**Hand-over note: laser welding robot arm for a rental fleet**

I visited a firm that rents complete laser welding cells to sheet-metal job shops for months at a time. Operators change with each hire, and cells move by crane. They want a six-axis robot arm that arrives with its welding head, filler wire spool, wire feeder and a screen showing the seam. They would take 80 a year.

What it must do:
- Reach 1,850 mm or more from the base axis to the wrist centre, all round the base, with no dead sector.
- Carry 50 kg. Allowed torques: 216 N m about the forearm and the wrist bend, 147 N m about the tool flange.
- Turn the three large axes at 160°/s or more, and the wrist at 220°/s.
- Repeat within ±0.1 mm.
- Weld with 6 kW and close gaps up to 1 mm.
- Keep all optics at least 250 mm from the melt.
- Run two shifts among spatter and grinding dust.
- Survive a full-speed crash with rated load on any large axis. Cheap parts may be lost, but not the main structure.
- Weigh no more than 700 kg, fully equipped.

What it must fit:
- Eight M20 anchors in the cell bed, on two crossed 400 × 320 mm rectangles.
- Tool flange to ISO 9409-1-80-6-M8, since hirers also mount other tools.
- A process fibre with a QBH plug, which bears bends down to 100 mm radius.
- S 300 spools of 1.2 mm wire.
- Three-phase 200 V from the cell's controller, with cooling water, argon and 6 bar air from a floor duct beside the base.
- Robot safety standard ISO 10218-1.

We have machining, sheet-metal, welding and paint shops and an assembly hall. Regular suppliers do castings, forgings, gears, mouldings, extrusions, springs, electronics and optics.

---

## What the arm has to hold

The worst hold is the arm stretched level. The flange is then about 2.09 m from the shoulder, so 50 kg centred there gives 50 × 9.81 × 2.09 = 1,025 N m. I estimate the moving links at 270 kg with their centre 0.95 m out, another 2,515 N m. The shoulder must hold about 3,540 N m.

At the wrist, 147 N m is 50 kg held 0.30 m off the flange axis, and 216 N m is 50 kg at 0.44 m.

## Where the reach comes from

The shoulder sits 145 forward of the base axis, the lower arm is 870 long, and the forearm runs 1,025 forward and 210 above the elbow: 145 + 870 + √(1,025² + 210²) = 2,061 mm.

| Choice | Taken | Alternative | Why it loses |
|---|---|---|---|
| Structure | Serial arm on one foot | Gantry | A 1,850 radius needs a frame 3.7 m square; the bed offers one bolt pattern |
| J5 and J6 motors | Behind the elbow, with shafts through the forearm | At the wrist | 11 kg moved about 1.04 m out adds 112 N m at the shoulder, half of its margin, and puts motors beside the weld |
| Head | Beam parallel to J6, 205 beside it | In line with the flange | Focus moves from 755 to over 1,100 mm from the wrist centre, and magnifies every wrist error |
| J1 stop | Sliding dog | Fixed finger | A 32 lug and a 24 finger at 220 radius lose about 15° of the circle |

## Six drives, checked one by one

Every joint has a bought cycloidal reducer whose own main bearings carry the next link, and a 200 V servo with brake and absolute encoder. I assume 0.85 efficiency for J1 to J3 and 0.75 for the wrist. Torques are in N m.

| Axis | Needed | Ratio | Motor gives, rated | Reducer, rated |
|---|---|---|---|---|
| J1 | no weight to hold | 111 | 2,210 | 2,450 |
| J2 | 3,540, and 3,790 with spool, feeder and the load 0.27 m beyond the flange | 145 | 4,010 | 4,900 |
| J3 | about 1,250 | 126 | 1,610 | 1,600 |
| J4 | 216, and about 8 for the wrist's own weight when bent sideways | 99 | 236 | 490 |
| J5 | 216, and about 8 for the tilting wrist's own weight | 104 | 247 | 265 |
| J6 | 147 | 63 | 150 | 165 |

J2 runs closest to its speed limit: 165°/s × 145 / 6 = 3,990 rpm of 4,000.

J5's reducer is 37 to 1: 3.18 × 1.4 × 2 × 37 × 0.75 = 247 N m. With 33 to 1 it would give 220, a few N m short of a continuous hold. The controller caps this motor's peak at 8.5 of its 9.5 N m. That gives 8.5 × 103.6 × 0.75 = 660 N m, within 2.5 times the reducer's rating. For the same reason it caps J3's motor at 37 of its 45 N m, which gives 37 × 126 × 0.85 = 3,960 N m, and J6's at 8.7 of 9.5, which gives 8.7 × 63 × 0.75 = 411.

The lower arm is a closed box, about 136 × 117 with 12 mm walls at mid-length. J2's full peak of 9,980 N m would give it about 50 MPa, so stiffness sets its size. The reducers' tilting loads must be confirmed with their supplier.

## Two shafts through one forearm

J4's hollow reducer lets a tube shaft for J5 pass, and J6's 12 mm shaft runs inside that tube in needle bearings. Bevel gears turn both drives across the wrist. J6's drive then goes through three spur gears and a second mitre pair to the flange reducer. Beyond the motor's own key, those in J6's train are 4 × 4 × 20. At the motor's uncapped peak, 9.5 × 1.4 = 13.3 N m, they bear 92 MPa.

The wrist is one-sided: a closed barrel on the forearm, with the tilting body reaching round from the left. Turning J4 or J5 also turns the drives that pass through it, and the controller corrects for that.

## Crashes meant to cost a sleeve, not a casting

- **J1:** a lug under the turret pushes a dog along a rod. At ±180° the dog has moved 28 of its 33 mm, so the whole turn is free. Beyond that it meets a sleeve of annealed tube. The drive's 26 kN puts 86 MPa in the sleeve's 302 mm²; a crash folds it.
- **J2:** two urethane buffers in plain compression.
- **J3:** a padded steel post whose 34 mm waist bends first.
- **Head:** a bought collision sensor trips at 120 N m, which is about 260 N at the nozzle tip.

## A head that stands back from the melt

A 100 mm lens makes the beam parallel, and a 580 mm lens focuses it 20 below the nozzle. The cover glass is then 289 mm from the melt. A spinning wedge of fused silica swings the focus round a circle of about 1.7 mm, and wire fills the gap. A beam splitter gives the camera a view along the beam for the monitor.

Moving the fibre receiver ±2 shifts the focus 2 × 5.8² = 67 mm each way. Water cools both optics blocks, the nozzle holder and the fibre plug.

## Materials and processes at 80 a year

This volume pays for casting patterns, but not for dies.

| Pieces | Material | Process | What it asks of the shape |
|---|---|---|---|
| Base | Cast iron | Sand cast, milled | Draft; one core |
| Turret, lower arm | Ductile iron | Sand cast, milled | Draft, fillets, cored rooms |
| Elbow, forearm, wrist housing and body | Aluminium A356 | Sand cast, machined | As above; light beyond J3 |
| Spur gears | 16MnCr5 | Turned, hobbed, hardened, ground | Run-out for the hob |
| J5 shaft; cross and pinion shafts | C45 tube; 42CrMo4 | Turned, keyways milled | Shoulders, circlip grooves |
| J6 shaft | Hardened shafting | Ground, grooved | One diameter throughout |
| Optics plate and blocks | 6061-T6 | Milled, anodised | Square faces, dowels |
| Hose, spool and feeder brackets | S235, S355 | Laser cut, some bent | Constant thickness |
| Shoulder cover, motor hood, feeder box | DC01 | Laser cut, formed, welded | Open bend radii |
| Gas nozzle | Copper | Turned | Two walls, brazed |

Motors, reducers, bevel gears, bearings, seals, lenses, beam rotator, wire drive, brake hub, monitor and connectors are bought.

## Lines that must follow six axes

Thirteen motor, encoder and monitor cables rise through a pipe of 48 bore in J1. Fibre, dress pack and water hoses stay outside that pipe, in free loops. J1's loop lies on the floor beside the base. Nothing is tied to the forearm; one long loop serves J4 to J6.

## Building and servicing it

1. Base, J1 stop and reducer, turret, then J2 and the lower arm.
2. The elbow is built aside with its two reducers and bolted on; the forearm follows.
3. The wrist is built on a bench with its long shafts and slid in from the front. The J5 and J6 wheels are keyed on from behind, and the motor plate closes the gear case.
4. Harness, covers, spool, feeder and head follow, with the fibre last.

The cover glass drawer comes out with two screws and the spool with a hand nut. Reamed holes across each joint take a gauge for resetting zero. With the head off and the arm folded, the robot hangs from one M20 eye bolt, rated 1,200 kg for at most 605.

## Check against the brief

| Target | Verdict |
|---|---|
| Reach 1,850 | Met: 2,061 |
| No dead sector | J1 turns ±180°; not shown for the lines, as the floor loop's slack has to be worked out at both ends |
| 50 kg payload | To be tested: on estimated weights, J2 has 6% spare with spool and feeder fitted and the load 0.27 m beyond the flange, 4,010 N m for 3,790 |
| 216, 216 and 147 N m | To be tested: J4 and J6 give 236 and 150, with little spare if the assumed efficiency falls short: below 0.71 and 0.73 they need a higher ratio. J5 gives 247 for 216 + 8 = 224 with the tilting wrist's own weight, 10% spare |
| 160 and 220°/s | 165 and 250 at the slowest, at the motors' top speeds. Not shown under load: lifting the full load at full stretch at 160°/s takes 3,790 × 2.79 / 0.85 = 12.4 kW from J2's 5.1 kW motor. Its torque at 3,870 rpm must be had from the supplier, then tested |
| ±0.1 mm | To be tested |
| 6 kW, 1 mm gaps | Lenses, beam splitter and fibre receiver are rated 6 kW; wedge, cover glass and gaps to be tested |
| Optics 250 from the melt | Met: 289 |
| Two shifts, spatter and dust | Joints are sealed; life of lines and bearings to be tested |
| Crash on J1 to J3 | To be tested; J1's energy is at least ½ × (50 × 2.24² + 270 × 1.10²) × 3.14² = 2.8 kJ, and more because the links are spread out; the sleeve can take about 80 kN × 39 mm = 3.1 kJ, besides the dog's friction. The drive's push can add 26 kN × 39 mm = 1.0 kJ, so the sleeve must grow unless that friction is shown to cover the rest. J2's buffers can reach 370 kN, the rear one at 205 from the axis, which gives 76 kN m or 7.6 times the drive's peak; the stress in arm and reducer must be worked out before release |
| 700 kg | Met by estimate: 605 |
| Anchors, flange, QBH, spool, supplies | Met: eight 22 mm holes on the two 400 × 320 rectangles; six M8 on 80; QBH receiver; S 300 hub; 200 V motors; water, argon and air lines from the duct |
| Cells moved by crane | Not shown: the model has no transport lock, so one must be added or a pose on the brakes worked out |
| Fibre bend 100 | Missed below J3 = −110°, where the fibre lies on the wire guide, so the controller bars those angles while the fibre is fitted; about 100 at the tightest elsewhere, to be tested, with clips to be moved where it is less |
| ISO 10218-1 | Missed while the floor loop lies unfenced; the rest to be assessed |

Weak spots that stay open:
- The head takes 18 of the 50 kg. The worst hold is about 3,540 + 130 for a load 0.27 m beyond the flange + 120 for spool and feeder (16 kg at 0.31 m, 8 kg at 0.9 m) = 3,790 N m. A J2 ratio of 133 would give 3,670 and miss that by 120. So it is 145: 32.5 × 145 × 0.85 = 4,010 N m, for which J2's stops bear 9% more from the drive. That leaves 6% on estimated weights, so the moving links must be weighed; a hold above 4,010 needs a larger motor.
- The head can strike the forearm within the bare arm's range. Controller zones, set before the head goes on, prevent that: with J6 within 50° of zero or a whole turn, J5 stays at −15° or above; within 50° of a half turn, at 15° or below. They also hold J3 above −110° while the fibre is fitted, to which you have yet to agree, and keep J4 and J6 within the conduit's twist, whose limit is still to be found by test.
- J4 to J6 have no mechanical stops; they need safety-rated limits in the controller, or stops added.
- The floor beside the base must stay clear for the loop. Operators could trip there or tread on the fibre, so a low rail on the cell bed must fence it off. Its outline has to be worked out from the loop's sweep, and its height from the level arm, which must swing over it with its axis only 540 up; it may cost the arm some low reach.

The model that follows has no rail round the floor loop. We will not release the arm to you until it has one.

design.py (build123d, millimetres) builds the pieces and their assembly, and ends with product, the parts list, where each made piece names the folder of its shop programs. Its other words: bodies: what moves as one, the first standing still; joins: how the copies of a body hold; joints: a tree, each at 0 in the pose drawn; holds_by: the pair that keeps a setting, or hand, or load; stops: copies that meet at the end of a range; couples: gears, screws, belts and cables; followers: pushed along until they touch; cables: drawn only; order: each copy with the way it comes from, and how far; show: about six seconds of the product at work; stands: false if it is held, hung or bolted down; mounted: what a wall, door or bench holds; comes_out: pulls right out; along: threaded on before the wire is fixed; hosted: borne by the machine named in part_of; pushed: stays until it is moved on; part_of: the larger machine; yearly: how many are made in a year; spec: the ratings, loads, sizes and flows of such a product; drives: what moves each axis; tools: tool points with their payload. Part 1 of 7:

FILE: design.py
"""Fibre laser welding robot: a six-axis 50 kg arm with wire spool, feeder, monitor and welding head.

Each link is drawn in its own frame: x forward, y to the robot's left, z up, with the lower arm upright and the forearm level.
A sketch across x has the coordinates (y, z), one across y (x, z), one across z (x, y). A third number at a corner is its radius.
"""

import math
from collections import namedtuple
from functools import cache

from build123d import *


# ---------------------------------------------------------------- kinds of feature

# side: the way that the machined face looks; level: where it lies. kind: plain, blind, tap, tap through or ream. sink: a counterbore's diameter and depth.
Holes = namedtuple("Holes", "side level points d depth kind sink", defaults=("plain", None))
Seat = namedtuple("Seat", "side level d depth centre lead", defaults=((0, 0), 0.8))  # a round bore; lead: its lead-in chamfer, 0 on a clearance bore
Pocket = namedtuple("Pocket", "side level corners depth")
Keyway = namedtuple("Keyway", "shaft middle length")  # on the +x side of a shaft along z
Groove = namedtuple("Groove", "d start width")
Turned = namedtuple("Turned", "outside inside", defaults=((),))  # (diameter, z) along each
Teeth = namedtuple("Teeth", "count start end backlash", defaults=(0.1,))  # backlash: of the mesh, half off each gear
Thread = namedtuple("Thread", "d pitch start end")


def polar(radius, angle, centre=(0, 0)):
    return centre[0] + radius * math.cos(math.radians(angle)), centre[1] + radius * math.sin(math.radians(angle))


def bolt_circle(d, count, start=0, centre=(0, 0)):
    return tuple(polar(d / 2, start + 360 * k / count, centre) for k in range(count))


def grid(us, vs):
    return tuple((u, v) for u in us for v in vs)


def oblong(u0, u1, v0, v1, radius=0):
    return (u0, v0, radius), (u1, v0, radius), (u1, v1, radius), (u0, v1, radius)


def square(width, radius=0, centre=(0, 0)):
    return oblong(centre[0] - width / 2, centre[0] + width / 2, centre[1] - width / 2, centre[1] + width / 2, radius)


def ridged(half, v0, v1, radius=0):
    """An oblong whose ends lean away from a parting through its middle."""
    lean = half * math.tan(math.radians(1.4))
    return (0, v0, 0), (half, v0 + lean, radius), (half, v1 - lean, radius), (0, v1, 0), (-half, v1 - lean, radius), (-half, v0 + lean, radius)


def pear(r0, r1, length):
    """The corners of a band round two circles, one at the origin and one at (length, 0)."""
    turn = math.degrees(math.acos((r0 - r1) / length))
    ends = [(r1, (length, 0), -turn / 2, turn), (r1, (length, 0), turn / 2, turn), (r0, (0, 0), 90 + turn / 2, 180 - turn), (r0, (0, 0), 270 - turn / 2, 180 - turn)]
    return tuple((*polar(r / math.cos(math.radians(span / 2)), angle, centre), r) for r, centre, angle, span in ends)


def steps(start, *lands):
    """A stepped contour from its start and each land's (diameter, end)."""
    starts = [start, *(end for _, end in lands)]
    return tuple(corner for (d, end), begin in zip(lands, starts) for corner in ((d, begin), (d, end)))


# ---------------------------------------------------------------- standards

PITCH = {3: 0.5, 4: 0.7, 5: 0.8, 6: 1, 8: 1.25, 10: 1.5, 12: 1.75, 16: 2, 20: 2.5}  # ISO 261
CLEAR = {3: 3.4, 4: 4.5, 5: 5.5, 6: 6.6, 8: 9, 10: 11, 12: 13.5, 16: 17.5, 20: 22}  # ISO 273
CAP_HEAD = {3: (5.5, 2.5), 4: (7, 3), 5: (8.5, 4), 6: (10, 5), 8: (13, 6), 10: (16, 8), 12: (18, 10), 16: (24, 14), 20: (30, 17)}  # ISO 4762: head, key
BUTTON_HEAD = {3: (5.7, 1.65, 2), 4: (7.6, 2.2, 2.5), 5: (9.5, 2.75, 3), 6: (10.5, 3.3, 4)}  # ISO 7380: head, height, key
NUT = {4: (7, 3.2), 6: (10, 5.2)}  # ISO 4032: across flats, height
WASHER = {5: (5.3, 10, 1), 6: (6.4, 12, 1.6), 10: (10.5, 20, 2), 20: (21, 37, 3)}  # ISO 7089: bore, outside, thickness
LOCK_WASHER = (6.1, 11.8, 1.6)  # DIN 127 B for M6, pressed flat
DOWEL = {5: 10, 6: 14, 10: 24, 12: 28, 20: 40}  # ISO 2338: length
SHIM, SHIM_D = 0.5, {12: 18, 25: 35, 30: 42}  # DIN 988
KEY = {12: (4, 4, 2.5, 1.8), 16: (5, 5, 3, 2.3), 25: (5, 5, 3, 2.3), 30: (5, 5, 3, 2.3), 35: (10, 8, 5, 3.3)}  # DIN 6885: width, height, depth in shaft and hub; hollow shafts take the 5 x 5
BEARING = {"6901": (12, 24, 6), "6201": (12, 32, 10), "6005": (25, 47, 12)}  # ISO 15: bore, outside, width
FIT = 0.03  # comes off a pilot or a sliding seat
PRESS = 0.015  # a k6 or N7 seat; a shoulder, circlip or set screw takes the thrust
SMALL_BEARING_SEAT, SMALL_BEARING_SLIP = BEARING["6201"][1] - PRESS, BEARING["6201"][1] + 0.01  # N7; H7 where the bearing goes in on its shaft
EDGE = 0.5  # chamfer on turned corners
DRAFT, BLEND = 2, 5  # of castings
DRILL_POINT = 140
MODULE = 2  # all spur gears but those of J1
# J1 and J4 mesh across a motor's and a reducer's pilot. Their centres may close by 0.22: the pilots take 0.05, the bores' places 0.04 and hardening 0.05.
WIDE_BACKLASH = 0.16  # the flanks' grinding after hardening is left out
SEAL_LEAD, SEAL_CONE = 4, 4.5  # DIN 3760: a shaft end that a lip passes is so much smaller, over so long a cone
PLUG_D, PLUG_PITCH, PLUG_LENGTH = 10, 1, 8  # grease plugs DIN 906 M10x1


def spigot(d):
    """The size of a pilot in a bore, H7/h6. Bores too wide for the boring head are gauged on the machine, and re-cut to size."""
    return round(d - FIT, 2)


def coned(contour):
    """A shaft's contour, with a lead-in for a lip seal at its start."""
    d, start = contour[0]
    return (d - SEAL_LEAD, start), (d, start + SEAL_CONE), *contour[1:]


def dowel_holes(side, level, d, *points):
    return Holes(side, level, points, d, DOWEL[d] / 2 + 0.5, "ream")


def zero_hole(side, level, at):
    """One of a pair across a joint. A two-pin gauge drops into both where the axis stands at zero"""
    return Holes(side, level, (at,), 6, 6, "ream")


# ---------------------------------------------------------------- axes

SHOULDER_X, SHOULDER_Z = 145, 540
ARM_LENGTH = 870
ELBOW_RISE = 210
FOREARM_LENGTH = 1025
WRIST_LENGTH = 175
BEAM_OFFSET = 205  # from J6 to the laser beam; the head plate swings past the side cover
POSE = {"J1": 0, "J2": 30, "J3": -9, "J4": 4, "J5": 96, "J6": 0}
RANGE = {"J1": (-180, 180), "J2": (-90, 135), "J3": (-206, 80), "J4": (-360, 360), "J5": (-125, 125), "J6": (-360, 360)}
SPEED = {"J1": 180, "J2": 165, "J3": 178, "J4": 250, "J5": 250, "J6": 360}
SHOULDER, ARM_TOP, ROLL_AXIS = (SHOULDER_X, SHOULDER_Z), (0, ARM_LENGTH), (0, ELBOW_RISE)

# ---------------------------------------------------------------- bought drives

# Cycloidal reducers: z = 0 is the case's mounting face, back lies behind it, and the carrier's face in front
Reducer = namedtuple("Reducer", "ratio torque kg flange_d flange_t pilot_d back face carrier_d boss_d hole_d hollow case_m case_bolts carrier_m carrier_bolts dowel_d dowel_at")
J1_REDUCER = Reducer(35, 2450, 56, 380, 35, 330, 22, 80, 276, 202, 88, True, 12, bolt_circle(356, 12, 15), 16, tuple(polar(122, a + b) for a in (0, 180) for b in (67.5, 82.5, 97.5, 112.5)), 12, (122, 0))
J2_REDUCER = Reducer(145, 4900, 52, 325, 28, 284, 80, 45, 232, 100, 56, False, 12, bolt_circle(304, 12, 15), 16, bolt_circle(184, 9, 30), 12, (0, 92))
J3_REDUCER = Reducer(126, 1600, 21, 238, 22, 202, 54, 38, 166, 70, 56, False, 10, bolt_circle(220, 12, 15), 12, bolt_circle(116, 9, 30), 10, polar(58, 10))
J4_REDUCER = Reducer(33, 490, 15, 236, 22, 200, 38, 38, 172, 100, 56, True, 8, bolt_circle(218, 12, 15), 10, tuple(polar(74, a + b) for a in (45, 135, 225, 315) for b in (-15, 15)), 10, (-74, 0))
J5_REDUCER = Reducer(37, 265, 4.6, 160, 14, 126, 24, 28, 104, 56, 46, True, 6, bolt_circle(143, 8, 22.5), 6, bolt_circle(84, 10, 18), 6, (-42, 0))
J6_REDUCER = Reducer(45, 165, 2.6, 136, 10, 108, 10, 23, 88, 24, 28, False, 5, bolt_circle(122, 8, 22.5), 6, bolt_circle(66, 12, 15), 5, (0, -33))
PILOT_LENGTH, BOSS_HEIGHT, SUN_PLAY = 40, 2.5, 0.2
MAIN_BEARINGS, INPUT_COLLAR, INPUT_END = (0.01, 0.63), (0.52, 0.57), 0.65  # as shares of a reducer's length

# Servo motors: z = 0 is the flange's face, the shaft points along z
# The large ones have a robot winding of 0.82 N m/A: their kW holds at 1,500 rpm, and 200 V takes them to 4,000. At full speed J1 to J3 need 3,330, 3,990 and 3,740.
Motor = namedtuple("Motor", "kw rated peak top_rpm kg width length flange_t pilot_d pilot_t circle m shaft_d shoulder shaft_end key end_m")
J1_MOTOR = Motor(3.7, 23.5, 60, 4000, 21, 180, 205, 18, 114.3, 4, 200, 12, 35, 7, 56, 40, 8)
J2_MOTOR = J1_MOTOR._replace(kw=5.1, rated=32.5, peak=81, kg=25, length=218)
J3_MOTOR = J1_MOTOR._replace(kw=2.4, rated=15, peak=45, kg=16, length=165)
WRIST_MOTOR = Motor(1, 3.18, 9.5, 5000, 5.5, 100, 200, 10, 95, 3, 115, 6, 16, 20, 58, 28, 5)
Plug = namedtuple("Plug", "d pitch height")  # keyed, with a coupling nut
SMALL_PLUG, POWER_PLUG, SOCKET_HEIGHT = Plug(20, 1, 26), Plug(58, 2, 56), 10
MAIN_EFFICIENCY, WRIST_EFFICIENCY = 0.85, 0.75

# Trains, as (pinion, wheel)
J1_MODULE, J1_GEARS = 2.5, (24, 76)
J4_GEARS, WRIST_GEARS, SIDE_GEAR_TEETH = (18, 54), (30, 42), 26
J1_MOTOR_AT = (-J1_MODULE * sum(J1_GEARS) / 2, 0)
J4_MOTOR_AT, J5_MOTOR_AT, J6_MOTOR_AT = WRIST_MOTORS_AT = bolt_circle(MODULE * sum(J4_GEARS), 3, 90, ROLL_AXIS)
IDLER_X = MODULE * SIDE_GEAR_TEETH
J6_APEX = 2 * IDLER_X

# ---------------------------------------------------------------- stops and harness clamps

# The stops of J1 to J3 stand just beyond the range. They bear the drives' peak torque unharmed, and catch the stretched arm with its rated load at full speed
# once: what has crushed or bent is then renewed. The wrist stops by the controller alone.
OVERRUN = 2
# J1: a lug under the turret pushes a dog along a rod, so that the axis makes a whole turn. In its PTFE-lined bush, friction takes 0.3 of the push.
# At each end stands a sleeve of annealed tube. The drive's 26 kN give 86 MPa in it; in a crash it folds at about 80 kN, and takes 2.7 kJ in 34 of its 39 mm (550 MPa in the rod).
STOP_ROD_D, DOG_BUSH_D, CRUSH_SLEEVE, CRUSH_LENGTH = 35, 39, (36, 41), 60  # ISO 3547; the sleeve's bore and outside
LUG_HALF, DOG_HALF, FINGER_HALF, DOG_TRAVEL, CHEEK_T = 16, 25, 12, 33, 24
# J2: pads on the arm's flanks press buffers straight onto the deck. With the arm's weight, 88 kN give 31 MPa on a buffer.
# A crash of 1.9 kJ squashes it by less than 21 mm, with less than 370 kN, which would give 190 MPa of plain compression in the post.
BUFFER_D, BUFFER_LENGTH, BUFFER_STUD = 60, 32, 16
BUFFER_TAP = Holes("+z", 0, ((0, 0),), 12, 20, "tap")
FRONT_STRIKER, REAR_STRIKER, STRIKER_WIDTH = (119, -111, 142), (-107, -158, 205), 72  # the middles of the pads
# J3: a padded post meets the lower arm. The drive's 37 kN, with its motor's peak uncapped, give 480 MPa in its waist. In a crash of 0.5 kJ the waist bends 4 mm at 95 kN, and spares the casting.
STOP_SHANK, STOP_D, STOP_WAIST, STOP_PAD_Z, STOP_BOSS = 50, 60, 34, 48, 85
STOP_STEM, STOP_PAD_D, STOP_PAD_LENGTH = 28, 70, 32
STOP_TAP = Holes("-z", -70, ((0, 0),), 10, 18, "tap")
STOP_POST = Turned((*steps(STOP_TAP.level, (STOP_SHANK - 2 * FIT, 0), (STOP_D, 6)), (STOP_WAIST + 10, 6), *steps(14, (STOP_WAIST, STOP_PAD_Z), (STOP_STEM - 0.1, STOP_PAD_Z + STOP_PAD_LENGTH))))
CLAMP_SIZE, CLAMP_BORE, CLAMP_PITCH = (59, 30, 42), 30, 40  # DIN 3015-1, group 4
CLAMP_HOLES = Holes("+z", CLAMP_SIZE[2], grid((-CLAMP_PITCH / 2, CLAMP_PITCH / 2), (0,)), CLEAR[6], CLAMP_SIZE[2], sink=(11, 15))
LINER_BORE = 24  # the arm harness packs to 25.4, and squeezes the wall of a slit rubber liner by 23%
BUNDLE = ((-7.2, 0), (0.5, -6.4), (6.8, 0), (0.5, 6.4)), ((-6.4, -8), (7.4, -7), (7.4, 7), (-6.4, 8))  # its motor and encoder cables, J3 to J6
FIBRE_D, FIBRE_STANDOFF, ELBOW_STANDOFF, TURRET_STANDOFF, HOLDER_STUD, HOLDER_WIDTH = 12, 64, 16, 20, 6, 16


def stop_seat(level, centre):
    """A post's bore, and the hole of the screw that draws it in from behind."""
    bore = Seat("-y", level, STOP_SHANK, 2 - STOP_TAP.level, centre)
    return bore, Holes("-y", level + bore.depth, (centre,), CLEAR[STOP_TAP.d], STOP_BOSS - bore.depth)


def clamp_taps(side, level, *centres):
    return Holes(side, level, tuple((u + du, v) for u, v in centres for du, _ in CLAMP_HOLES.points), 6, 11, "tap")


def holder_tap(side, level, at, thickness):
    """For a fibre holder in a plate."""
    return Holes(side, level, (at,), 6, thickness, "tap through")


# ---------------------------------------------------------------- base

FOOT_WIDTH, FOOT_T, FOOT_CORNER, BASE_TOP = 455, 28, 40, 165
BASE_CONE = ((0, 20), (225, 20), (224, FOOT_T + 1), (216, FOOT_T + 4, 6), (206, 152, 14), (195, BASE_TOP), (0, BASE_TOP))
BASE_CEILING = 124  # under the floor of J1's grease room
BASE_ROOM = ((0, 0), (188, 0), (188, 24), (201, 40, 10), (194, BASE_CEILING, 10), (0, BASE_CEILING))
BASE_BACK, BASE_BOX_WIDTH = -290, 230
BASE_TUNNEL, BASE_WINDOW, BASE_WINDOW_END = oblong(-90, 90, 24, BASE_CEILING, 5), oblong(-90, 90, 24, 142, 5), -250
ANCHOR_HOLES = Holes("+z", FOOT_T, grid((-200, 200), (-160, 160)) + grid((-160, 160), (-200, 200)), CLEAR[20], FOOT_T, sink=(40, 2))
ANCHOR_GRIP = FOOT_T - ANCHOR_HOLES.sink[1] + WASHER[20][2]
BASE_PLATE_TAPS = Holes("-x", BASE_BACK, grid((-99, 99), (36, 130)), 5, 10, "tap")
JACKING_TAPS = Holes("-z", 0, grid((-198, 198), (-198, 198)), 8, FOOT_T, "tap through")
BASE_SEAT = Seat("+z", BASE_TOP, J1_REDUCER.pilot_d, 28)
BASE_TAPS = Holes("+z", BASE_TOP, J1_REDUCER.case_bolts, J1_REDUCER.case_m, BASE_TOP - BASE_CEILING, "tap through")
BASE_FLOOR, PIPE_SEAL = BASE_TOP - BASE_SEAT.depth, (55, 72, 8)  # DIN 3760, round the cable pipe
PIPE_SEAL_SEATS = Seat("+z", BASE_FLOOR, *PIPE_SEAL[1:]), Seat("+z", BASE_FLOOR - PIPE_SEAL[2], PIPE_SEAL[0] + 4, 6, lead=0)
BASE_PORT = Holes("+y", 207, ((0, BASE_FLOOR + 5),), PLUG_D, 44, "port")  # fresh grease goes in here and out at the turret
BASE_ZERO = zero_hole("+x", 207, (0, 144))
# The battery hatch, on the robot's left; the core forms its window and face
HATCH_PAD, HATCH_PAD_TOP, HATCH_Y = oblong(-92, 68, 170, 227), 130, 220
HATCH_FLAT, HATCH = Pocket("+y", HATCH_Y + 7, oblong(-104, 80, 33, 142, 11), 7), Pocket("+y", HATCH_Y, oblong(-48, 48, 46, 114, 6.5), 32)
HATCH_TAPS = Holes("+y", HATCH_Y, grid((-55, 55), (46, 114)), 5, 10, "tap")
# Earth screws for the cell's lead and for the connectors', on seats masked from paint. Leads and lugs are 10 mm2, as the largest phase
EARTH_BOSS, EARTH_BOSS_X, EARTH_D = oblong(-49, -21, 92, BASE_CEILING + 8, 6), (-160, -136), 6.4
EARTH_TAPS = Holes("+y", HATCH_Y, ((-75, 70),), 6, 13, "tap"), Holes("-x", EARTH_BOSS_X[0], ((-35, 104),), 6, 13, "tap")
# J1's stop stands on the connector box. Two dowels take a crash's shear with 175 MPa, and each end's two bolts 45 kN of lift
ROD_AT, CRADLE_FLOOR, CRADLE_TOP, CRADLE_FRONT, CRADLE_WALL, CRADLE_BACK = (-220, 214), 185, 242, -192, -250, -268
CRADLE_GAP = DOG_HALF + DOG_TRAVEL + CRUSH_LENGTH
CRADLE_HALF = CRADLE_GAP + CHEEK_T
CRADLE = (CRADLE_BACK, -CRADLE_HALF, 28), (CRADLE_FRONT, -CRADLE_HALF, 6), (CRADLE_FRONT, CRADLE_HALF, 6), (CRADLE_BACK, CRADLE_HALF, 28)
CRADLE_ROOM = Pocket("+z", CRADLE_TOP, oblong(CRADLE_WALL, CRADLE_FRONT + 12, -CRADLE_GAP, CRADLE_GAP, 8.5), CRADLE_TOP - CRADLE_FLOOR)
CRADLE_TAPS = Holes("+z", BASE_TOP, grid((-236, -206), (-90, 90)), 12, 31, "tap")
CRADLE_HOLES = Holes("+z", CRADLE_FLOOR, CRADLE_TAPS.points, CLEAR[12], CRADLE_FLOOR - BASE_TOP, sink=(20, 12.5))
CRADLE_DOWELS = dowel_holes("+z", BASE_TOP, 20, *grid(ROD_AT[:1], (-50, 50)))
CRADLE_DOWEL_HOLES = CRADLE_DOWELS._replace(level=CRADLE_FLOOR, depth=CRADLE_HOLES.depth)
ROD_SEATS = tuple(Seat(side, level, STOP_ROD_D, CHEEK_T + 1, ROD_AT) for side, level in (("-y", -CRADLE_HALF), ("+y", CRADLE_HALF)))
STOP_ROD = Turned(steps(-CRADLE_HALF, (STOP_ROD_D - 0.1, CRADLE_HALF)))
ROD_SET = Holes("+z", CRADLE_TOP, ((ROD_AT[0], CRADLE_HALF - CHEEK_T / 2),), 8, 12, "tap through")
DOG_WIDTH, DOG_SHOULDER, DOG_TOP = 52, 239, 261
DOG = tuple((hand * y, z, radius) for hand in (1, -1) for y, z, radius in ((DOG_HALF, CRADLE_FLOOR + 0.5, 1), (DOG_HALF, DOG_SHOULDER, 2), (FINGER_HALF, DOG_SHOULDER, 8.5), (FINGER_HALF, DOG_TOP, 1))[::hand])
DOG_BORE = Seat("+y", DOG_HALF, DOG_BUSH_D - 3 * PRESS, 2 * DOG_HALF + 0.5, ROD_AT)

# ---------------------------------------------------------------- turret

TURRET_BOTTOM = BASE_TOP + J1_REDUCER.face
DECK_UNDERSIDE, TURRET_TOP, J1_MOTOR_Z = 264, 308, 325
TURRET_LAND = tuple((-x, y, radius) for x, y, radius in pear(140, 46, -J1_MOTOR_AT[0]))
TURRET_PLAN = ((-224, 0), (-218, -205, 185), (150, -205, 150), (232, -50, 60), (234, 0), (227, 170, 30), (60, 205, 100), (-218, 205, 185))
J1_MOTOR_PAD = ((-219, 0), (-216, -92, 16), (-35, -92, 16), (-32, 0), (-35, 92, 16), (-216, 92, 16))
J2_SEAT_Y, J2_RING_Y, J2_MOTOR_Y = -25, 20, 90
SHOULDER_RING = ((0, J2_SEAT_Y), (167, J2_SEAT_Y), (168, 0), (167, J2_RING_Y, 3), (158, J2_RING_Y, 4), (154, J2_MOTOR_Y - 6, 6), (146, J2_MOTOR_Y), (0, J2_MOTOR_Y))
TURRET_WALL = ((58, 297), (226, 297), (230, 370, 60), (285, 470), (0, 500), (-14, 392, 20), (56, 380, 20))
TURRET_WALL_Y = (-21, 14)
TURRET_RIBS = oblong(74, 96, 297, 420), oblong(192, 214, 297, 420)
J1_LUG = oblong(198, 230, TURRET_BOTTOM + 1, DECK_UNDERSIDE + 6, 3)
# J2's front buffer lies on a cast wedge, its rear one stands on a post
ARM_AT_REAR, ARM_AT_FRONT = (Pos(SHOULDER_X, 0, SHOULDER_Z) * Rot(0, end + math.copysign(OVERRUN, end), 0) for end in RANGE["J2"])
BUFFER_WEDGE, BUFFER_WEDGE_Y = ((62, 298), (171, 298), (111, 362, 5), (90, 358, 8)), -142
FRONT_BUFFER = ARM_AT_FRONT * Pos(FRONT_STRIKER) * Rot(0, -90, 0) * Pos(0, 0, -BUFFER_LENGTH)
BUFFER_FLAT = Pocket("-y", BUFFER_WEDGE_Y, tuple((*tuple((FRONT_BUFFER * Pos(x, 0, z)).position)[::2], radius) for x, z, radius in oblong(-41, 41, 0, 22, 10.5)), BUFFER_D + 2)
REAR_BUFFER_TOP = (ARM_AT_REAR * Pos(REAR_STRIKER)).position
POST_SEAT = Seat("+z", TURRET_TOP, 51, 8, (round(REAR_BUFFER_TOP.X), REAR_STRIKER[1]), 0)
POST_SEAT_TAP = BUFFER_TAP._replace(level=TURRET_TOP - POST_SEAT.depth, points=(POST_SEAT.centre,))
BUFFER_POST_LENGTH = math.floor(REAR_BUFFER_TOP.Z) - BUFFER_LENGTH - POST_SEAT_TAP.level
BUFFER_POST = Turned(((50, 0), (50, BUFFER_POST_LENGTH - 20), (BUFFER_D, BUFFER_POST_LENGTH - 10), (BUFFER_D, BUFFER_POST_LENGTH)))
BUFFER_POST_TAPS = BUFFER_TAP._replace(side="-z"), BUFFER_TAP._replace(level=BUFFER_POST_LENGTH)
BUFFER_POST_HOLE = Holes("+x", 25, ((0, 46),), 8, 50)  # for a tommy bar
J2_SEAT = Seat("-y", J2_SEAT_Y, J2_REDUCER.pilot_d, PILOT_LENGTH + 2, SHOULDER)
J2_POCKET = Seat("-y", J2_SEAT_Y + J2_SEAT.depth, J2_REDUCER.pilot_d - 3, 42, SHOULDER, 0)
J2_CASE_TAPS = Holes("-y", J2_SEAT_Y, bolt_circle(304, 12, 15, SHOULDER), J2_REDUCER.case_m, 22, "tap")
INPUT_SEAL = (50, 68, 8)  # DIN 3760, on the input gears of J2 and J3


def motor_seats(level, centre):
    """Pilot, seal seat and passage for a large motor on a face that looks along y."""
    return Seat("+y", level, J1_MOTOR.pilot_d, 6, centre), Seat("+y", level - 6, INPUT_SEAL[1], 9.5, centre), Seat("+y", level - 15.5, 58, 16, centre, 0)


def motor_taps(motor, side, level, centre, depth):
    return Holes(side, level, bolt_circle(motor.circle, 4, 45, centre), motor.m, depth, "tap")


J2_MOTOR_SEATS = motor_seats(J2_MOTOR_Y, SHOULDER)
J2_MOTOR_TAPS = motor_taps(J2_MOTOR, "+y", J2_MOTOR_Y, SHOULDER, 20)  # blind: the grease room lies behind
COVER_POST_TAPS = Holes("+y", J2_MOTOR_Y, tuple(polar(128, a, SHOULDER) for a in (-20, 90, 200)), 10, 18, "tap")
J1_GEAR_ROOM = Seat("-z", TURRET_BOTTOM, J1_REDUCER.boss_d, 48)
J1_MOTOR_SEATS = Seat("+z", J1_MOTOR_Z, J1_MOTOR.pilot_d, 6, J1_MOTOR_AT), Seat("+z", J1_MOTOR_Z - 6, 72, 57, J1_MOTOR_AT, 0)
J1_PINION_ROOM = ((0, 253), (14, 253, 3), (16, 265), (33, 265, 4), (33, 282), (54, 284, 6), (54, J1_MOTOR_Z), (0, J1_MOTOR_Z))
J1_MOTOR_TAPS = motor_taps(J1_MOTOR, "+z", J1_MOTOR_Z, J1_MOTOR_AT, 20)
PIPE_D = 56
PIPE_SEAT = Seat("-z", TURRET_BOTTOM + J1_GEAR_ROOM.depth, PIPE_D, 16)
FIXTURE_TAPS = Holes("+z", TURRET_TOP, ((-120, 150), (120, 160), (65, -170), (-172, -112)), 8, TURRET_TOP - DECK_UNDERSIDE, "tap through")  # they hold the casting on the mill
BLANKED_TAPS = Holes("-y", TURRET_PLAN[1][1], ((52, 286),), 12, 19, "tap"), Holes("+z", SHOULDER_Z + 168, ((SHOULDER_X, 0),), 12, 15, "tap")  # for slinging the bare turret; screws shut them
TURRET_DOWEL = dowel_holes("-z", TURRET_BOTTOM, J1_REDUCER.dowel_d, J1_REDUCER.dowel_at)
TURRET_ZEROS = zero_hole("+x", 234, (0, 286)), zero_hole("+x", SHOULDER_X + 168, (-10, SHOULDER_Z))
J1_CARRIER_HOLES = Holes("+z", TURRET_TOP, J1_REDUCER.carrier_bolts, CLEAR[16], TURRET_TOP - TURRET_BOTTOM, sink=(26, 8))
OUTRIGGER_FLAT = Pocket("+z", TURRET_TOP, oblong(-215, -85, -215, -128, 12), 9)
OUTRIGGER_Z = TURRET_TOP - OUTRIGGER_FLAT.depth
OUTRIGGER_TAPS = Holes("+z", OUTRIGGER_Z, ((-105, -168), (-145, -145)), 8, 17, "tap")
DECK_CLAMPS_AT, DECK_CLAMP_Z = grid((0,), (-178, 178)), TURRET_TOP - 6
DECK_CLAMP_FLATS = tuple(Pocket("+z", TURRET_TOP, oblong(x - 38, x + 38, y - 19, y + 19, 11), TURRET_TOP - DECK_CLAMP_Z) for x, y in DECK_CLAMPS_AT)
DECK_CLAMP_TAPS = clamp_taps("+z", DECK_CLAMP_Z, *DECK_CLAMPS_AT)
J2_WALL = J2_MOTOR_Y - J2_POCKET.level - J2_POCKET.depth
TURRET_PORTS = (Holes("+z", TURRET_TOP, ((45, -70),), PLUG_D, 16, "port"), Holes("+y", J2_MOTOR_Y, (polar(126, 65, SHOULDER),), PLUG_D, J2_WALL + 1, "port"))

# ---------------------------------------------------------------- lower arm

ARM_FACE_Y = J2_SEAT_Y - J2_REDUCER.face
ARM_TOP_FACE_Y = -115
ARM_HUB = ((0, ARM_FACE_Y), (138, ARM_FACE_Y), (152, ARM_FACE_Y - 8, 6), (150, -130, 200), (136, -206, 12), (0, -210))
ARM_HUB_FLOOR = -108
ARM_HUB_ROOM = ((0, ARM_HUB_FLOOR), (112, ARM_HUB_FLOOR, 6), (118, -250), (0, -250))
ARM_TOP_HUB = ((0, ARM_TOP_FACE_Y), (100, ARM_TOP_FACE_Y), (114, ARM_TOP_FACE_Y - 7, 6), (110, -150, 12), (84, -158, 20), (0, -161))
# Sections along the arm: z, half width, right side, left side, corner radius
ARM_ROWS = ((30, 128, -194, -82, 34), (150, 110, -213, -86, 32), (270, 84, -236, -110, 28), (430, 68, -257, -140, 24), (610, 66, -264, -147, 22), (785, 66, -264, -148, 22))
ARM_ROOM_ROWS = ((70, 62, -184, -120, 20), (170, 80, -202, -116, 20), (280, 70, -225, -124, 16), (430, 56, -245, -152, 12), (610, 54, -252, -160, 10), (785, 54, -252, -164, 10), (850, 54, -252, -166, 10))
ARM_NECK_ROWS = ((640, 40, -162, -151, 4), (700, 54, -162, -141, 8), (745, 62, -160, -128, 10), (800, 84, -155, -124, 10), (850, 102, -148, -124, 8))
ARM_CLAMP_AT = (22, 40)
ARM_CLAMP_TAPS = clamp_taps("-y", ARM_HUB_FLOOR, ARM_CLAMP_AT)
ARM_PAD_Y, SPOOL_PAD_Y = -270, -256
ARM_PADS = ((SPOOL_PAD_Y, 58, 278, 337), (ARM_PAD_Y, 54, 465, 495), (ARM_PAD_Y, 54, 600, 690), (ARM_PAD_Y, 45, 735, 770))  # face, half width, from z, to z
SADDLE_PITCH = 88
SPOOL_PLATE_TAPS = Holes("-y", SPOOL_PAD_Y, grid((-SADDLE_PITCH / 2, SADDLE_PITCH / 2), (292, 322)), 6, 12, "tap")
GUARD_TAPS = Holes("-y", ARM_PAD_Y, grid((-SADDLE_PITCH / 2, SADDLE_PITCH / 2), (480, 615)), 6, 12, "tap")
GUIDE_ARM_TAPS = Holes("-y", ARM_PAD_Y, grid((-30, 30), (670,)), 6, 12, "tap")
ELBOW_BRACKET_TAPS = Holes("-y", ARM_PAD_Y, grid((-25, 0, 25), (752,)), 6, 12, "tap")
J2_CARRIER_HOLES = Holes("-y", ARM_HUB_FLOOR, J2_REDUCER.carrier_bolts, CLEAR[16], ARM_FACE_Y - ARM_HUB_FLOOR, sink=(26, 3))
J3_CARRIER_HOLES = Holes("-y", -161, tuple((x, ARM_LENGTH + z) for x, z in J3_REDUCER.carrier_bolts), CLEAR[12], 46, sink=(23, 10))
ARM_DOWELS = tuple(dowel_holes("+y", level, r.dowel_d, (r.dowel_at[0], z + r.dowel_at[1])) for r, level, z in ((J2_REDUCER, ARM_FACE_Y, 0), (J3_REDUCER, ARM_TOP_FACE_Y, ARM_LENGTH)))
ARM_ZEROS = zero_hole("+x", 152, (-90, 0)), zero_hole("-x", -113, (-134, ARM_LENGTH))
# With the head off, the lower arm upright and the forearm folded down, the robot hangs here from an eye bolt DIN 580 M20 (1,200 kg),
# 900 above its centre of gravity and 7 degrees off level
EYE_TAP = Holes("+z", ARM_LENGTH + 105, ((0, -135),), 20, 33, "tap")
EYE_FLAT = Pocket("+y", ARM_TOP_FACE_Y, oblong(-60, 60, EYE_TAP.level, EYE_TAP.level + 23, 11), 42)
ARM_PORTS = Holes("-y", ARM_HUB_FLOOR, ((0, 0),), PLUG_D, 46, "port"), Holes("-y", -161, (ARM_TOP,), PLUG_D, 54, "port")
ARM_SEATS = Seat("+y", ARM_FACE_Y, J2_REDUCER.boss_d, 4), Seat("+y", ARM_TOP_FACE_Y, J3_REDUCER.boss_d, 4, ARM_TOP)

# ---------------------------------------------------------------- elbow

J3_SEAT_Y, J3_MOTOR_Y = ARM_TOP_FACE_Y + J3_REDUCER.face, 10
MOTOR_PLATE_X, GEAR_CASE_X, J4_SEAT_X = 82, 100, 228
ELBOW_HUB = ((0, J3_SEAT_Y), (120, J3_SEAT_Y), (122, 0), (119, J3_MOTOR_Y), (0, J3_MOTOR_Y))
ELBOW_WEB = ((60, -102), (160, -10, 80), (222, 104), (222, 150), (108, 150), (108, 84, 10), (40, 110))
ELBOW_WEB_Y = (-72, 8)
ELBOW_LUG = ((20, -108), (40, -146, 10), (78, -136, 10), (66, -88))  # under the hub
ELBOW_WELL = Seat("-y", ELBOW_WEB_Y[0], 30, 56, (141, 14), 0)  # cored out of the web
# A buttress carries the web out to the gear case's left side
ELBOW_BUTTRESS = ((0, ((132, 10, 6), (160, 10, 6), (214, 106, 6), (214, 150), (132, 150))), (80, ((136, 114, 6), (160, 114, 6), (204, 128, 6), (204, 150), (136, 150))))
GEAR_CASE = ((0, 109), (114, 112, 50), (114, 276, 30), (72, 333, 20), (0, 336), (-72, 333, 20), (-114, 276, 30), (-114, 112, 50))
GEAR_CASE_RELIEF = oblong(85, 105, 96, 129, 4)  # the floor stands back from the machined face
GEAR_ROOM = ((0, 150, 20), (35, 139, 20), (100, 139, 33), (100, 208, 30), (66, 284, 30), (34, 322, 20), (-34, 322, 20), (-66, 284, 30), (-100, 208, 30), (-100, 139, 33), (-35, 139, 20))
GEAR_ROOM_END, GEAR_CASE_END = 178, 214
ELBOW_BARREL = ((0, 150), (92, 150), (119, 182, 10), (119, J4_SEAT_X), (0, J4_SEAT_X))
ELBOW_PAD, ELBOW_PAD_Z = oblong(112, 216, -62, 62, 10), 346
SIDE_PAD, SIDE_PAD_Y = oblong(102, 158, 254, 308, 10), (-70, -114)  # a spare seat for equipment; screws shut its holes
SIDE_PAD_TAPS = Holes("-y", SIDE_PAD_Y[1], grid((114, 146), (268, 295)), 6, 11, "tap")
J3_STOP_ANGLE = 27  # the post meets the lower arm just beyond each end of J3's range
J3_STOP_REACH = 166
J3_STOP = polar(J3_STOP_REACH, J3_STOP_ANGLE)
J3_STOP_BOSS = ((0, J3_SEAT_Y), (STOP_D / 2, J3_SEAT_Y), (STOP_D / 2 + 3, 0), (0, 0))
J3_STOP_SEAT = stop_seat(J3_SEAT_Y, J3_STOP)
STOP_SCREW_SEAT = Seat("+y", J3_SEAT_Y + STOP_BOSS + 56, 20, 56, J3_STOP, 0)
J3_SEAT = Seat("-y", J3_SEAT_Y, J3_REDUCER.pilot_d, PILOT_LENGTH + 2)
J3_POCKET = Seat("-y", J3_SEAT_Y + J3_SEAT.depth, J3_REDUCER.pilot_d - 3, 15, lead=0)
J3_CASE_TAPS = Holes("-y", J3_SEAT_Y, J3_REDUCER.case_bolts, J3_REDUCER.case_m, 21, "tap")
J3_MOTOR_SEATS = motor_seats(J3_MOTOR_Y, (0, 0))
J3_MOTOR_TAPS = motor_taps(J3_MOTOR, "+y", J3_MOTOR_Y, (0, 0), 20)
J4_SEAT = Seat("+x", J4_SEAT_X, J4_REDUCER.pilot_d, 40, ROLL_AXIS)
J4_PASSAGE = Seat("+x", J4_SEAT_X - J4_SEAT.depth, 120, 11, ROLL_AXIS, 0)
J4_CASE_TAPS = Holes("+x", J4_SEAT_X, bolt_circle(218, 12, 15, ROLL_AXIS), J4_REDUCER.case_m, 20, "tap")
GEAR_CASE_TAPS = Holes("-x", GEAR_CASE_X, (*grid((-68, 68), (312,)), *grid((-100, 100), (252,)), (0, 137)), 8, 20, "tap")
GEAR_CASE_DOWELS = Holes("-x", GEAR_CASE_X, grid((-86, 86), (280,)), 6, 10, "ream")
STAND_TAPS = Holes("+z", ELBOW_PAD_Z, grid((130, 165, 200), (-34,)), 8, 17, "tap")
SUPPORT_TAPS = Holes("+z", ELBOW_PAD_Z, grid((130, 200), (42,)), 8, 14, "tap")
ELBOW_PORTS = (Holes("+y", 114, ((122, 180), (152, 180)), PLUG_D, 17, "port"), Holes("-x", -121.5, ((-27, 0),), PLUG_D, 24, "port"))
ELBOW_ZEROS = zero_hole("-x", -121, (-62, 0)), zero_hole("+y", 119, (219, ELBOW_RISE))

# ---------------------------------------------------------------- forearm

FOREARM_ROOT, WRIST_NECK = J4_SEAT_X + J4_REDUCER.face, 150
FOREARM_END = FOREARM_LENGTH - WRIST_NECK
NECK_BOLT_X, NECK_FLANGE_D = FOREARM_END - 13, 138
FOREARM_TUBE = ((0, FOREARM_ROOT), (92, FOREARM_ROOT), (92, 289, 3), (61, 291, 3), (60, 440, 300), (53, 580, 300), (48, 850), (50, NECK_BOLT_X - 7), (50, NECK_BOLT_X), (NECK_FLANGE_D / 2, NECK_BOLT_X), (NECK_FLANGE_D / 2, FOREARM_END), (0, FOREARM_END))
FOREARM_ROOM = ((0, FOREARM_ROOT), (45, FOREARM_ROOT), (45, 285), (50, 305), (49, 440), (43, 580), (38, 850), (38, FOREARM_END), (0, FOREARM_END))
FOREARM_RIB_ROWS = ((280, 89, 17), (350, 88, 17), (420, 84, 16), (500, 67, 14), (575, 50, 11))  # x, height over the axis, half width
FOREARM_PAD, FOREARM_PAD_Z = oblong(585, 660, -24, 24, 14), 63
J4_CARRIER_HOLES = Holes("-x", FOREARM_ROOT, J4_REDUCER.carrier_bolts, CLEAR[10], 25)
ROOT_SEAT_X, ROOT_SEAT_D = 287, 80
ROOT_SEATS = tuple((polar(103, a - 11), polar(103, a + 11)) for a in (45, 135, 225, 315))  # screw seats between the ribs
NECK_CIRCLE = 124  # a driver passes the tube
NECK_BOLTS = bolt_circle(NECK_CIRCLE, 8, 22.5)
NECK_HOLES = Holes("+x", FOREARM_END, NECK_BOLTS, CLEAR[6], FOREARM_END - NECK_BOLT_X)
NECK_PILOT_D = 84
FOREARM_SEATS = Seat("-x", FOREARM_ROOT, J4_REDUCER.boss_d, 4), Seat("+x", FOREARM_END, NECK_PILOT_D, 5)
FOREARM_DOWELS = dowel_holes("-x", FOREARM_ROOT, J4_REDUCER.dowel_d, J4_REDUCER.dowel_at), dowel_holes("+x", FOREARM_END, 6, (NECK_CIRCLE / 2, 0))
FOREARM_ZERO = zero_hole("+y", 92, (275, 0))

# ---------------------------------------------------------------- wrist, about its centre

WRIST_COVER_Y, J5_SEAT_Y = -69, 60
WRIST_BARREL = ((0, WRIST_COVER_Y), (80, WRIST_COVER_Y), (80, -48, 4), (72, -40, 6), (72, 28, 6), (80, 36, 4), (80, J5_SEAT_Y), (0, J5_SEAT_Y))
WRIST_ROOM_D = 118
WRIST_NECK_SHAPE = ((0, -WRIST_NECK), (NECK_FLANGE_D / 2, -WRIST_NECK), (NECK_FLANGE_D / 2, -137, 2), (44, -135, 5), (37, -90, 40), (37, -50), (0, -50))
NECK_TAPS = Holes("-x", -WRIST_NECK, NECK_BOLTS, 6, 15, "tap through")
NECK_DOWEL = FOREARM_DOWELS[1]._replace(side="-x", level=-WRIST_NECK)
WRIST_HOUSING_ZERO = zero_hole("+z", 80, (0, 49))
NECK_ROOM = ((0, -WRIST_NECK - 3), (29, -WRIST_NECK - 3), (28, -116), (20, -115), (20, -80), (18, -78), (18, -40), (0, -40))
NECK_BEARING_X = -76  # the shoulder for the J5 shaft's bearings
NECK_SEATS = Seat("-x", -116, BEARING["6005"][1], 116 + NECK_BEARING_X, lead=1.2), Seat("-x", NECK_BEARING_X, 42, 22, lead=0)
NECK_GROOVE = Groove(49.5, NECK_BEARING_X - 2 * BEARING["6005"][2] - 1.85, 1.85)  # DIN 472 47
J5_SEAT = Seat("+y", J5_SEAT_Y, J5_REDUCER.pilot_d, 25)
J5_CASE_TAPS = Holes("+y", J5_SEAT_Y, J5_REDUCER.case_bolts, J5_REDUCER.case_m, 13, "tap")
WRIST_COVER_SEAT = Seat("-y", WRIST_COVER_Y, 124, 9)
WRIST_COVER_TAPS = Holes("-y", WRIST_COVER_Y, bolt_circle(143, 12, 15), 5, 12, "tap")

SIDE_ARM_Y = J5_SEAT_Y + J5_REDUCER.face
SIDE_FLOOR_Y, SIDE_RIM_Y, J6_SEAT_X = 103, 128, 136
SIDE_ARM = pear(61, 42, J6_APEX)
J6_HOUSING = ((0, 79), (26, 80, 8), (41, 84.5, 8), (68, 113, 14), (68, J6_SEAT_X), (0, J6_SEAT_X))
WRIST_BRIDGE = ((83.5, 0), (85, -34, 14), (131, -34, 14), (132.5, 0), (131, 34, 14), (85, 34, 14))
SIDE_ROOM = Seat("+y", SIDE_RIM_Y, 100, SIDE_RIM_Y - SIDE_FLOOR_Y, lead=0), Pocket("+y", SIDE_RIM_Y, oblong(0, J6_APEX + 31, -31, 31, 30), SIDE_RIM_Y - SIDE_FLOOR_Y)
SIDE_COVER_TAPS = Holes("+y", SIDE_RIM_Y, (*(polar(55.5, a) for a in (80, 145, 215, 280)), *(polar(36.5, a, (J6_APEX, 0)) for a in (-90, -30, 30, 90))), 4, 9, "tap")
J5_CARRIER_HOLES = Holes("+y", SIDE_FLOOR_Y, J5_REDUCER.carrier_bolts, CLEAR[6], SIDE_FLOOR_Y - SIDE_ARM_Y, sink=(13, 7))
J5_CARRIER_SEAT = Seat("-y", SIDE_ARM_Y, J5_REDUCER.boss_d, 3, lead=0.5)
WRIST_BODY_DOWEL = dowel_holes("-y", SIDE_ARM_Y, J5_REDUCER.dowel_d, J5_REDUCER.dowel_at)
PINION_BEARING_Y = 36.5
PINION_GROOVE = Groove(33.7, SIDE_FLOOR_Y - 3, 1.3)  # DIN 472 32: takes the small mitre gear's thrust
SIDE_SEATS = (Seat("+y", SIDE_FLOOR_Y, SMALL_BEARING_SEAT, 10, lead=0.5), Seat("+y", SIDE_FLOOR_Y - 10, 27, 3, lead=0),
              Seat("+y", SIDE_FLOOR_Y, SMALL_BEARING_SLIP, SIDE_FLOOR_Y - PINION_BEARING_Y, (J6_APEX, 0), 0.5), Seat("+y", PINION_BEARING_Y, 30, 27.5, (J6_APEX, 0), 0))
IDLER_PIN_HOLE = Holes("+y", SIDE_FLOOR_Y, ((IDLER_X, 0),), 10, SIDE_FLOOR_Y - SIDE_ARM_Y, "ream")
J6_SEATS = Seat("+x", J6_SEAT_X, J6_REDUCER.pilot_d, 12.5), Seat("+x", J6_SEAT_X - 12.5, 58, 32, lead=0), Seat("+x", J6_SEAT_X - 44.5, 48, 8, lead=0)  # the first small mitre gear goes in here
J6_CASE_TAPS = Holes("+x", J6_SEAT_X, J6_REDUCER.case_bolts, J6_REDUCER.case_m, 12, "tap")
# An inlet and a vent for the side gears' room, and for that of the small mitre gears and J6's reducer
WRIST_BODY_PORTS = (Holes("-x", -61, ((115, 0),), PLUG_D, 13, "port"), Holes("+x", J6_APEX + 42, ((115, 0),), PLUG_D, 13, "port"),
                    Holes("-y", -68, ((118, 0),), PLUG_D, 52, "port"), Holes("+z", 68, ((118, 0),), PLUG_D, 52, "port"))
WRIST_BODY_ZEROS = zero_hole("+z", 62, (0, 99)), zero_hole("-z", -68, (127, 0))

# ---------------------------------------------------------------- gears and shafts, along z as they lie on their axes


def tip_d(teeth, module=MODULE):
    return module * (teeth.count + 2)


J1_PINION_TEETH, J1_WHEEL_TEETH = Teeth(J1_GEARS[0], 34, 58, WIDE_BACKLASH), Teeth(J1_GEARS[1], 268, 290, WIDE_BACKLASH)
J1_PINION = Turned(steps(J1_MOTOR.shoulder, (50, 34), (tip_d(J1_PINION_TEETH, J1_MODULE), 58)), steps(J1_MOTOR.shoulder, (J1_MOTOR.shaft_d, 58)))
J1_WHEEL = Turned(steps(268, (tip_d(J1_WHEEL_TEETH, J1_MODULE), 290)), steps(268, (76, 281), (116, 290)))
J1_WHEEL_HOLES = Holes("+z", 281, bolt_circle(100, 6), CLEAR[8], 13)
PIPE_END = BASE_CEILING - 2
PIPE_GUIDE = PIPE_SEAL[0] + 2  # the bore of J1's input sleeve leads the pipe's cone into the seal
CABLE_PIPE = Turned(coned(steps(PIPE_END, (PIPE_SEAL[0], 289), (PIPE_D + 5, PIPE_SEAT.level), (PIPE_D + 0.08, TURRET_TOP + 4))), steps(PIPE_END, (PIPE_D - 8, TURRET_TOP + 4)))
LARGE_END_WASHER = Turned(steps(0, (44, 3)), steps(0, (CLEAR[8], 3)))
END_WASHER = Turned(steps(0, (24, 3)), steps(0, (CLEAR[5], 3)))

J4_PINION_TEETH, WRIST_PINION_TEETH = Teeth(J4_GEARS[0], 66, 84, WIDE_BACKLASH), Teeth(WRIST_GEARS[0], 44, 60)
J4_PINION = Turned(steps(WRIST_MOTOR.shoulder, (28, 66), (tip_d(J4_PINION_TEETH), 84)), steps(WRIST_MOTOR.shoulder, (WRIST_MOTOR.shaft_d, 84)))
WRIST_PINION = Turned(steps(WRIST_MOTOR.shoulder, (30, 44), (tip_d(WRIST_PINION_TEETH), 60)), steps(WRIST_MOTOR.shoulder, (WRIST_MOTOR.shaft_d, 60)))
J4_WHEEL_TEETH, J5_WHEEL_TEETH, J6_WHEEL_TEETH = Teeth(J4_GEARS[1], 149, 165, WIDE_BACKLASH), Teeth(WRIST_GEARS[1], 127, 141), Teeth(WRIST_GEARS[1], 103, 117)
J4_WHEEL = Turned(steps(149, (tip_d(J4_WHEEL_TEETH), 165), (90, 168)), steps(149, (BEARING["6005"][1] - PRESS, 168)))
J4_WHEEL_HOLES = Holes("-z", J4_WHEEL_TEETH.start, bolt_circle(72, 6), CLEAR[5], 19, sink=(10, 6))
J5_WHEEL = Turned(steps(127, (tip_d(J5_WHEEL_TEETH), 141), (36, 153)), steps(127, (25, 153)))
J6_HUB_END = 121
J6_WHEEL = Turned(steps(GEAR_CASE_X, (19, 103), (tip_d(J6_WHEEL_TEETH), 117), (22, J6_HUB_END)), steps(GEAR_CASE_X, (12, J6_HUB_END)))

# Stock bevel gears, from the apex of their cones; each has a key and an M4 set screw, but for the J5 wheel, which is keyed and shrunk on.
# A shim behind each is chosen at assembly to give the backlash. recess: the lands of the hole in front of the bore.
Bevel = namedtuple("Bevel", "module teeth mate width front back hub_d end bore recess", defaults=((),))
BEVEL_BACKLASH = 0.08
J5_BEVEL_PINION = Bevel(2.5, 20, 40, 15, 37.5, 52, 34, -NECK_BEARING_X - SHIM, 25, ((BEARING["6901"][1] - PRESS, 43.5), (20.5, 52)))
J5_BEVEL_WHEEL = Bevel(2.5, 40, 20, 15, 26, 33, 42, 42 - SHIM, 30)
MITRE_GEAR = Bevel(2, 20, 20, 8, 14, 23, 21, J5_BEVEL_PINION.front - SHIM, 12)
# At J6's peak torque and a load factor of 1.5, the last pair has 390 MPa in its roots and 1,260 on its flanks.
SMALL_MITRE_GEAR = Bevel(2, 18, 18, 8, 13, 20.5, 21, PINION_BEARING_Y - SHIM, 12)
NEEDLE_BEARING, NEEDLE_RACE, NECK_SEAL, NECK_SEAL_END = (12, 16, 14), 15, (30, 47, 7), 27.3  # DIN 618; DIN 3760

J5_SHAFT_X, SEAL_LAND = (124, 972.5), (905, 925)  # the seal runs on a hardened, plunge-ground inner ring 25 x 30 x 20
J5_SHAFT = Turned(steps(J5_SHAFT_X[0], (25 - FIT, 165), (30, SEAL_LAND[0]), (25 + PRESS, J5_SHAFT_X[1])), steps(J5_SHAFT_X[0], (15, J5_SHAFT_X[1])))
J5_SHAFT_KEYS, J5_SHAFT_GROOVE = (Keyway(25, 140, 20), Keyway(25, 962, 16)), Groove(23.9, 125.7, 1.3)  # DIN 471 25
J5_BEARINGS_X = 153, 925, 937
# The J6 shaft turns at up to 2,700 rpm. Two sealed needle bearings in the J5 shaft carry it, and it would whirl at 6,500.
NEEDLE_DEPTH = 100
NEEDLE_SEATS = tuple(Holes(side, end, ((0, 0),), *size) for side, end in zip(("-z", "+z"), J5_SHAFT_X)
                     for size in ((NEEDLE_BEARING[1] + 0.25, NEEDLE_DEPTH - NEEDLE_BEARING[2], "blind"), (NEEDLE_BEARING[1], NEEDLE_DEPTH, "ream")))
NEEDLES_X = J5_SHAFT_X[1] - NEEDLE_DEPTH, J5_SHAFT_X[0] + NEEDLE_DEPTH - NEEDLE_BEARING[2]
# A ball bearing in the J5 bevel pinion locates it, right behind its mitre gear; its rear bearing floats in the motor plate.
MITRE_BEARING, J6_BEARING_X = MITRE_GEAR.end + SHIM, FOREARM_LENGTH - J5_BEVEL_PINION.recess[0][1]
J6_SHAFT = Turned(steps(87, (12, FOREARM_LENGTH - MITRE_GEAR.front)))
J6_KEY = 20  # every key of this train is 4 x 4 x 20: 92 MPa at the motor's peak
J6_SHAFT_KEYS = Keyway(12, 110.5, J6_KEY), Keyway(12, 999.5, J6_KEY)
J6_REAR_GROOVE, J6_GEAR_GROOVE, J6_SHAFT_GROOVE = J6_GROOVES = tuple(Groove(11.5, x, 1.1) for x in (88.9, J6_HUB_END, J6_BEARING_X - 1.1))  # DIN 471 12
SPACER = Turned(steps(0, (15.8, 3)), steps(0, (12.1, 3)))
SIDE_TEETH, SIDE_HUB_END, SIDE_SHAFT_END = Teeth(SIDE_GEAR_TEETH, SIDE_FLOOR_Y + 2, SIDE_FLOOR_Y + 18), 124, 127
SIDE_KEY, SIDE_GROOVE = Keyway(12, 113.5, J6_KEY), Groove(11.5, SIDE_HUB_END, 1.1)
SIDE_GEAR = Turned(steps(SIDE_FLOOR_Y, (19, SIDE_TEETH.start), (tip_d(SIDE_TEETH), SIDE_TEETH.end), (22, SIDE_HUB_END)), steps(SIDE_FLOOR_Y, (12, SIDE_HUB_END)))
IDLER_BEARING_Y = SIDE_TEETH.start + 2
IDLER_GEAR = Turned(steps(SIDE_TEETH.start, (tip_d(SIDE_TEETH), SIDE_TEETH.end)), steps(SIDE_TEETH.start, (27, IDLER_BEARING_Y), (SMALL_BEARING_SEAT, SIDE_TEETH.end)))
IDLER_GROOVE, IDLER_PIN_GROOVE = (ring._replace(start=IDLER_BEARING_Y + 10) for ring in (PINION_GROOVE, SIDE_GROOVE))
IDLER_PIN = Turned(steps(SIDE_ARM_Y + 1, (10 + 3 * PRESS, SIDE_FLOOR_Y), (17, IDLER_BEARING_Y), (12, SIDE_TEETH.end)))
CROSS_SHAFT = Turned(steps(-51, (12, SHIM - MITRE_GEAR.front), (15, SIDE_FLOOR_Y - 10), (12, SIDE_SHAFT_END)))
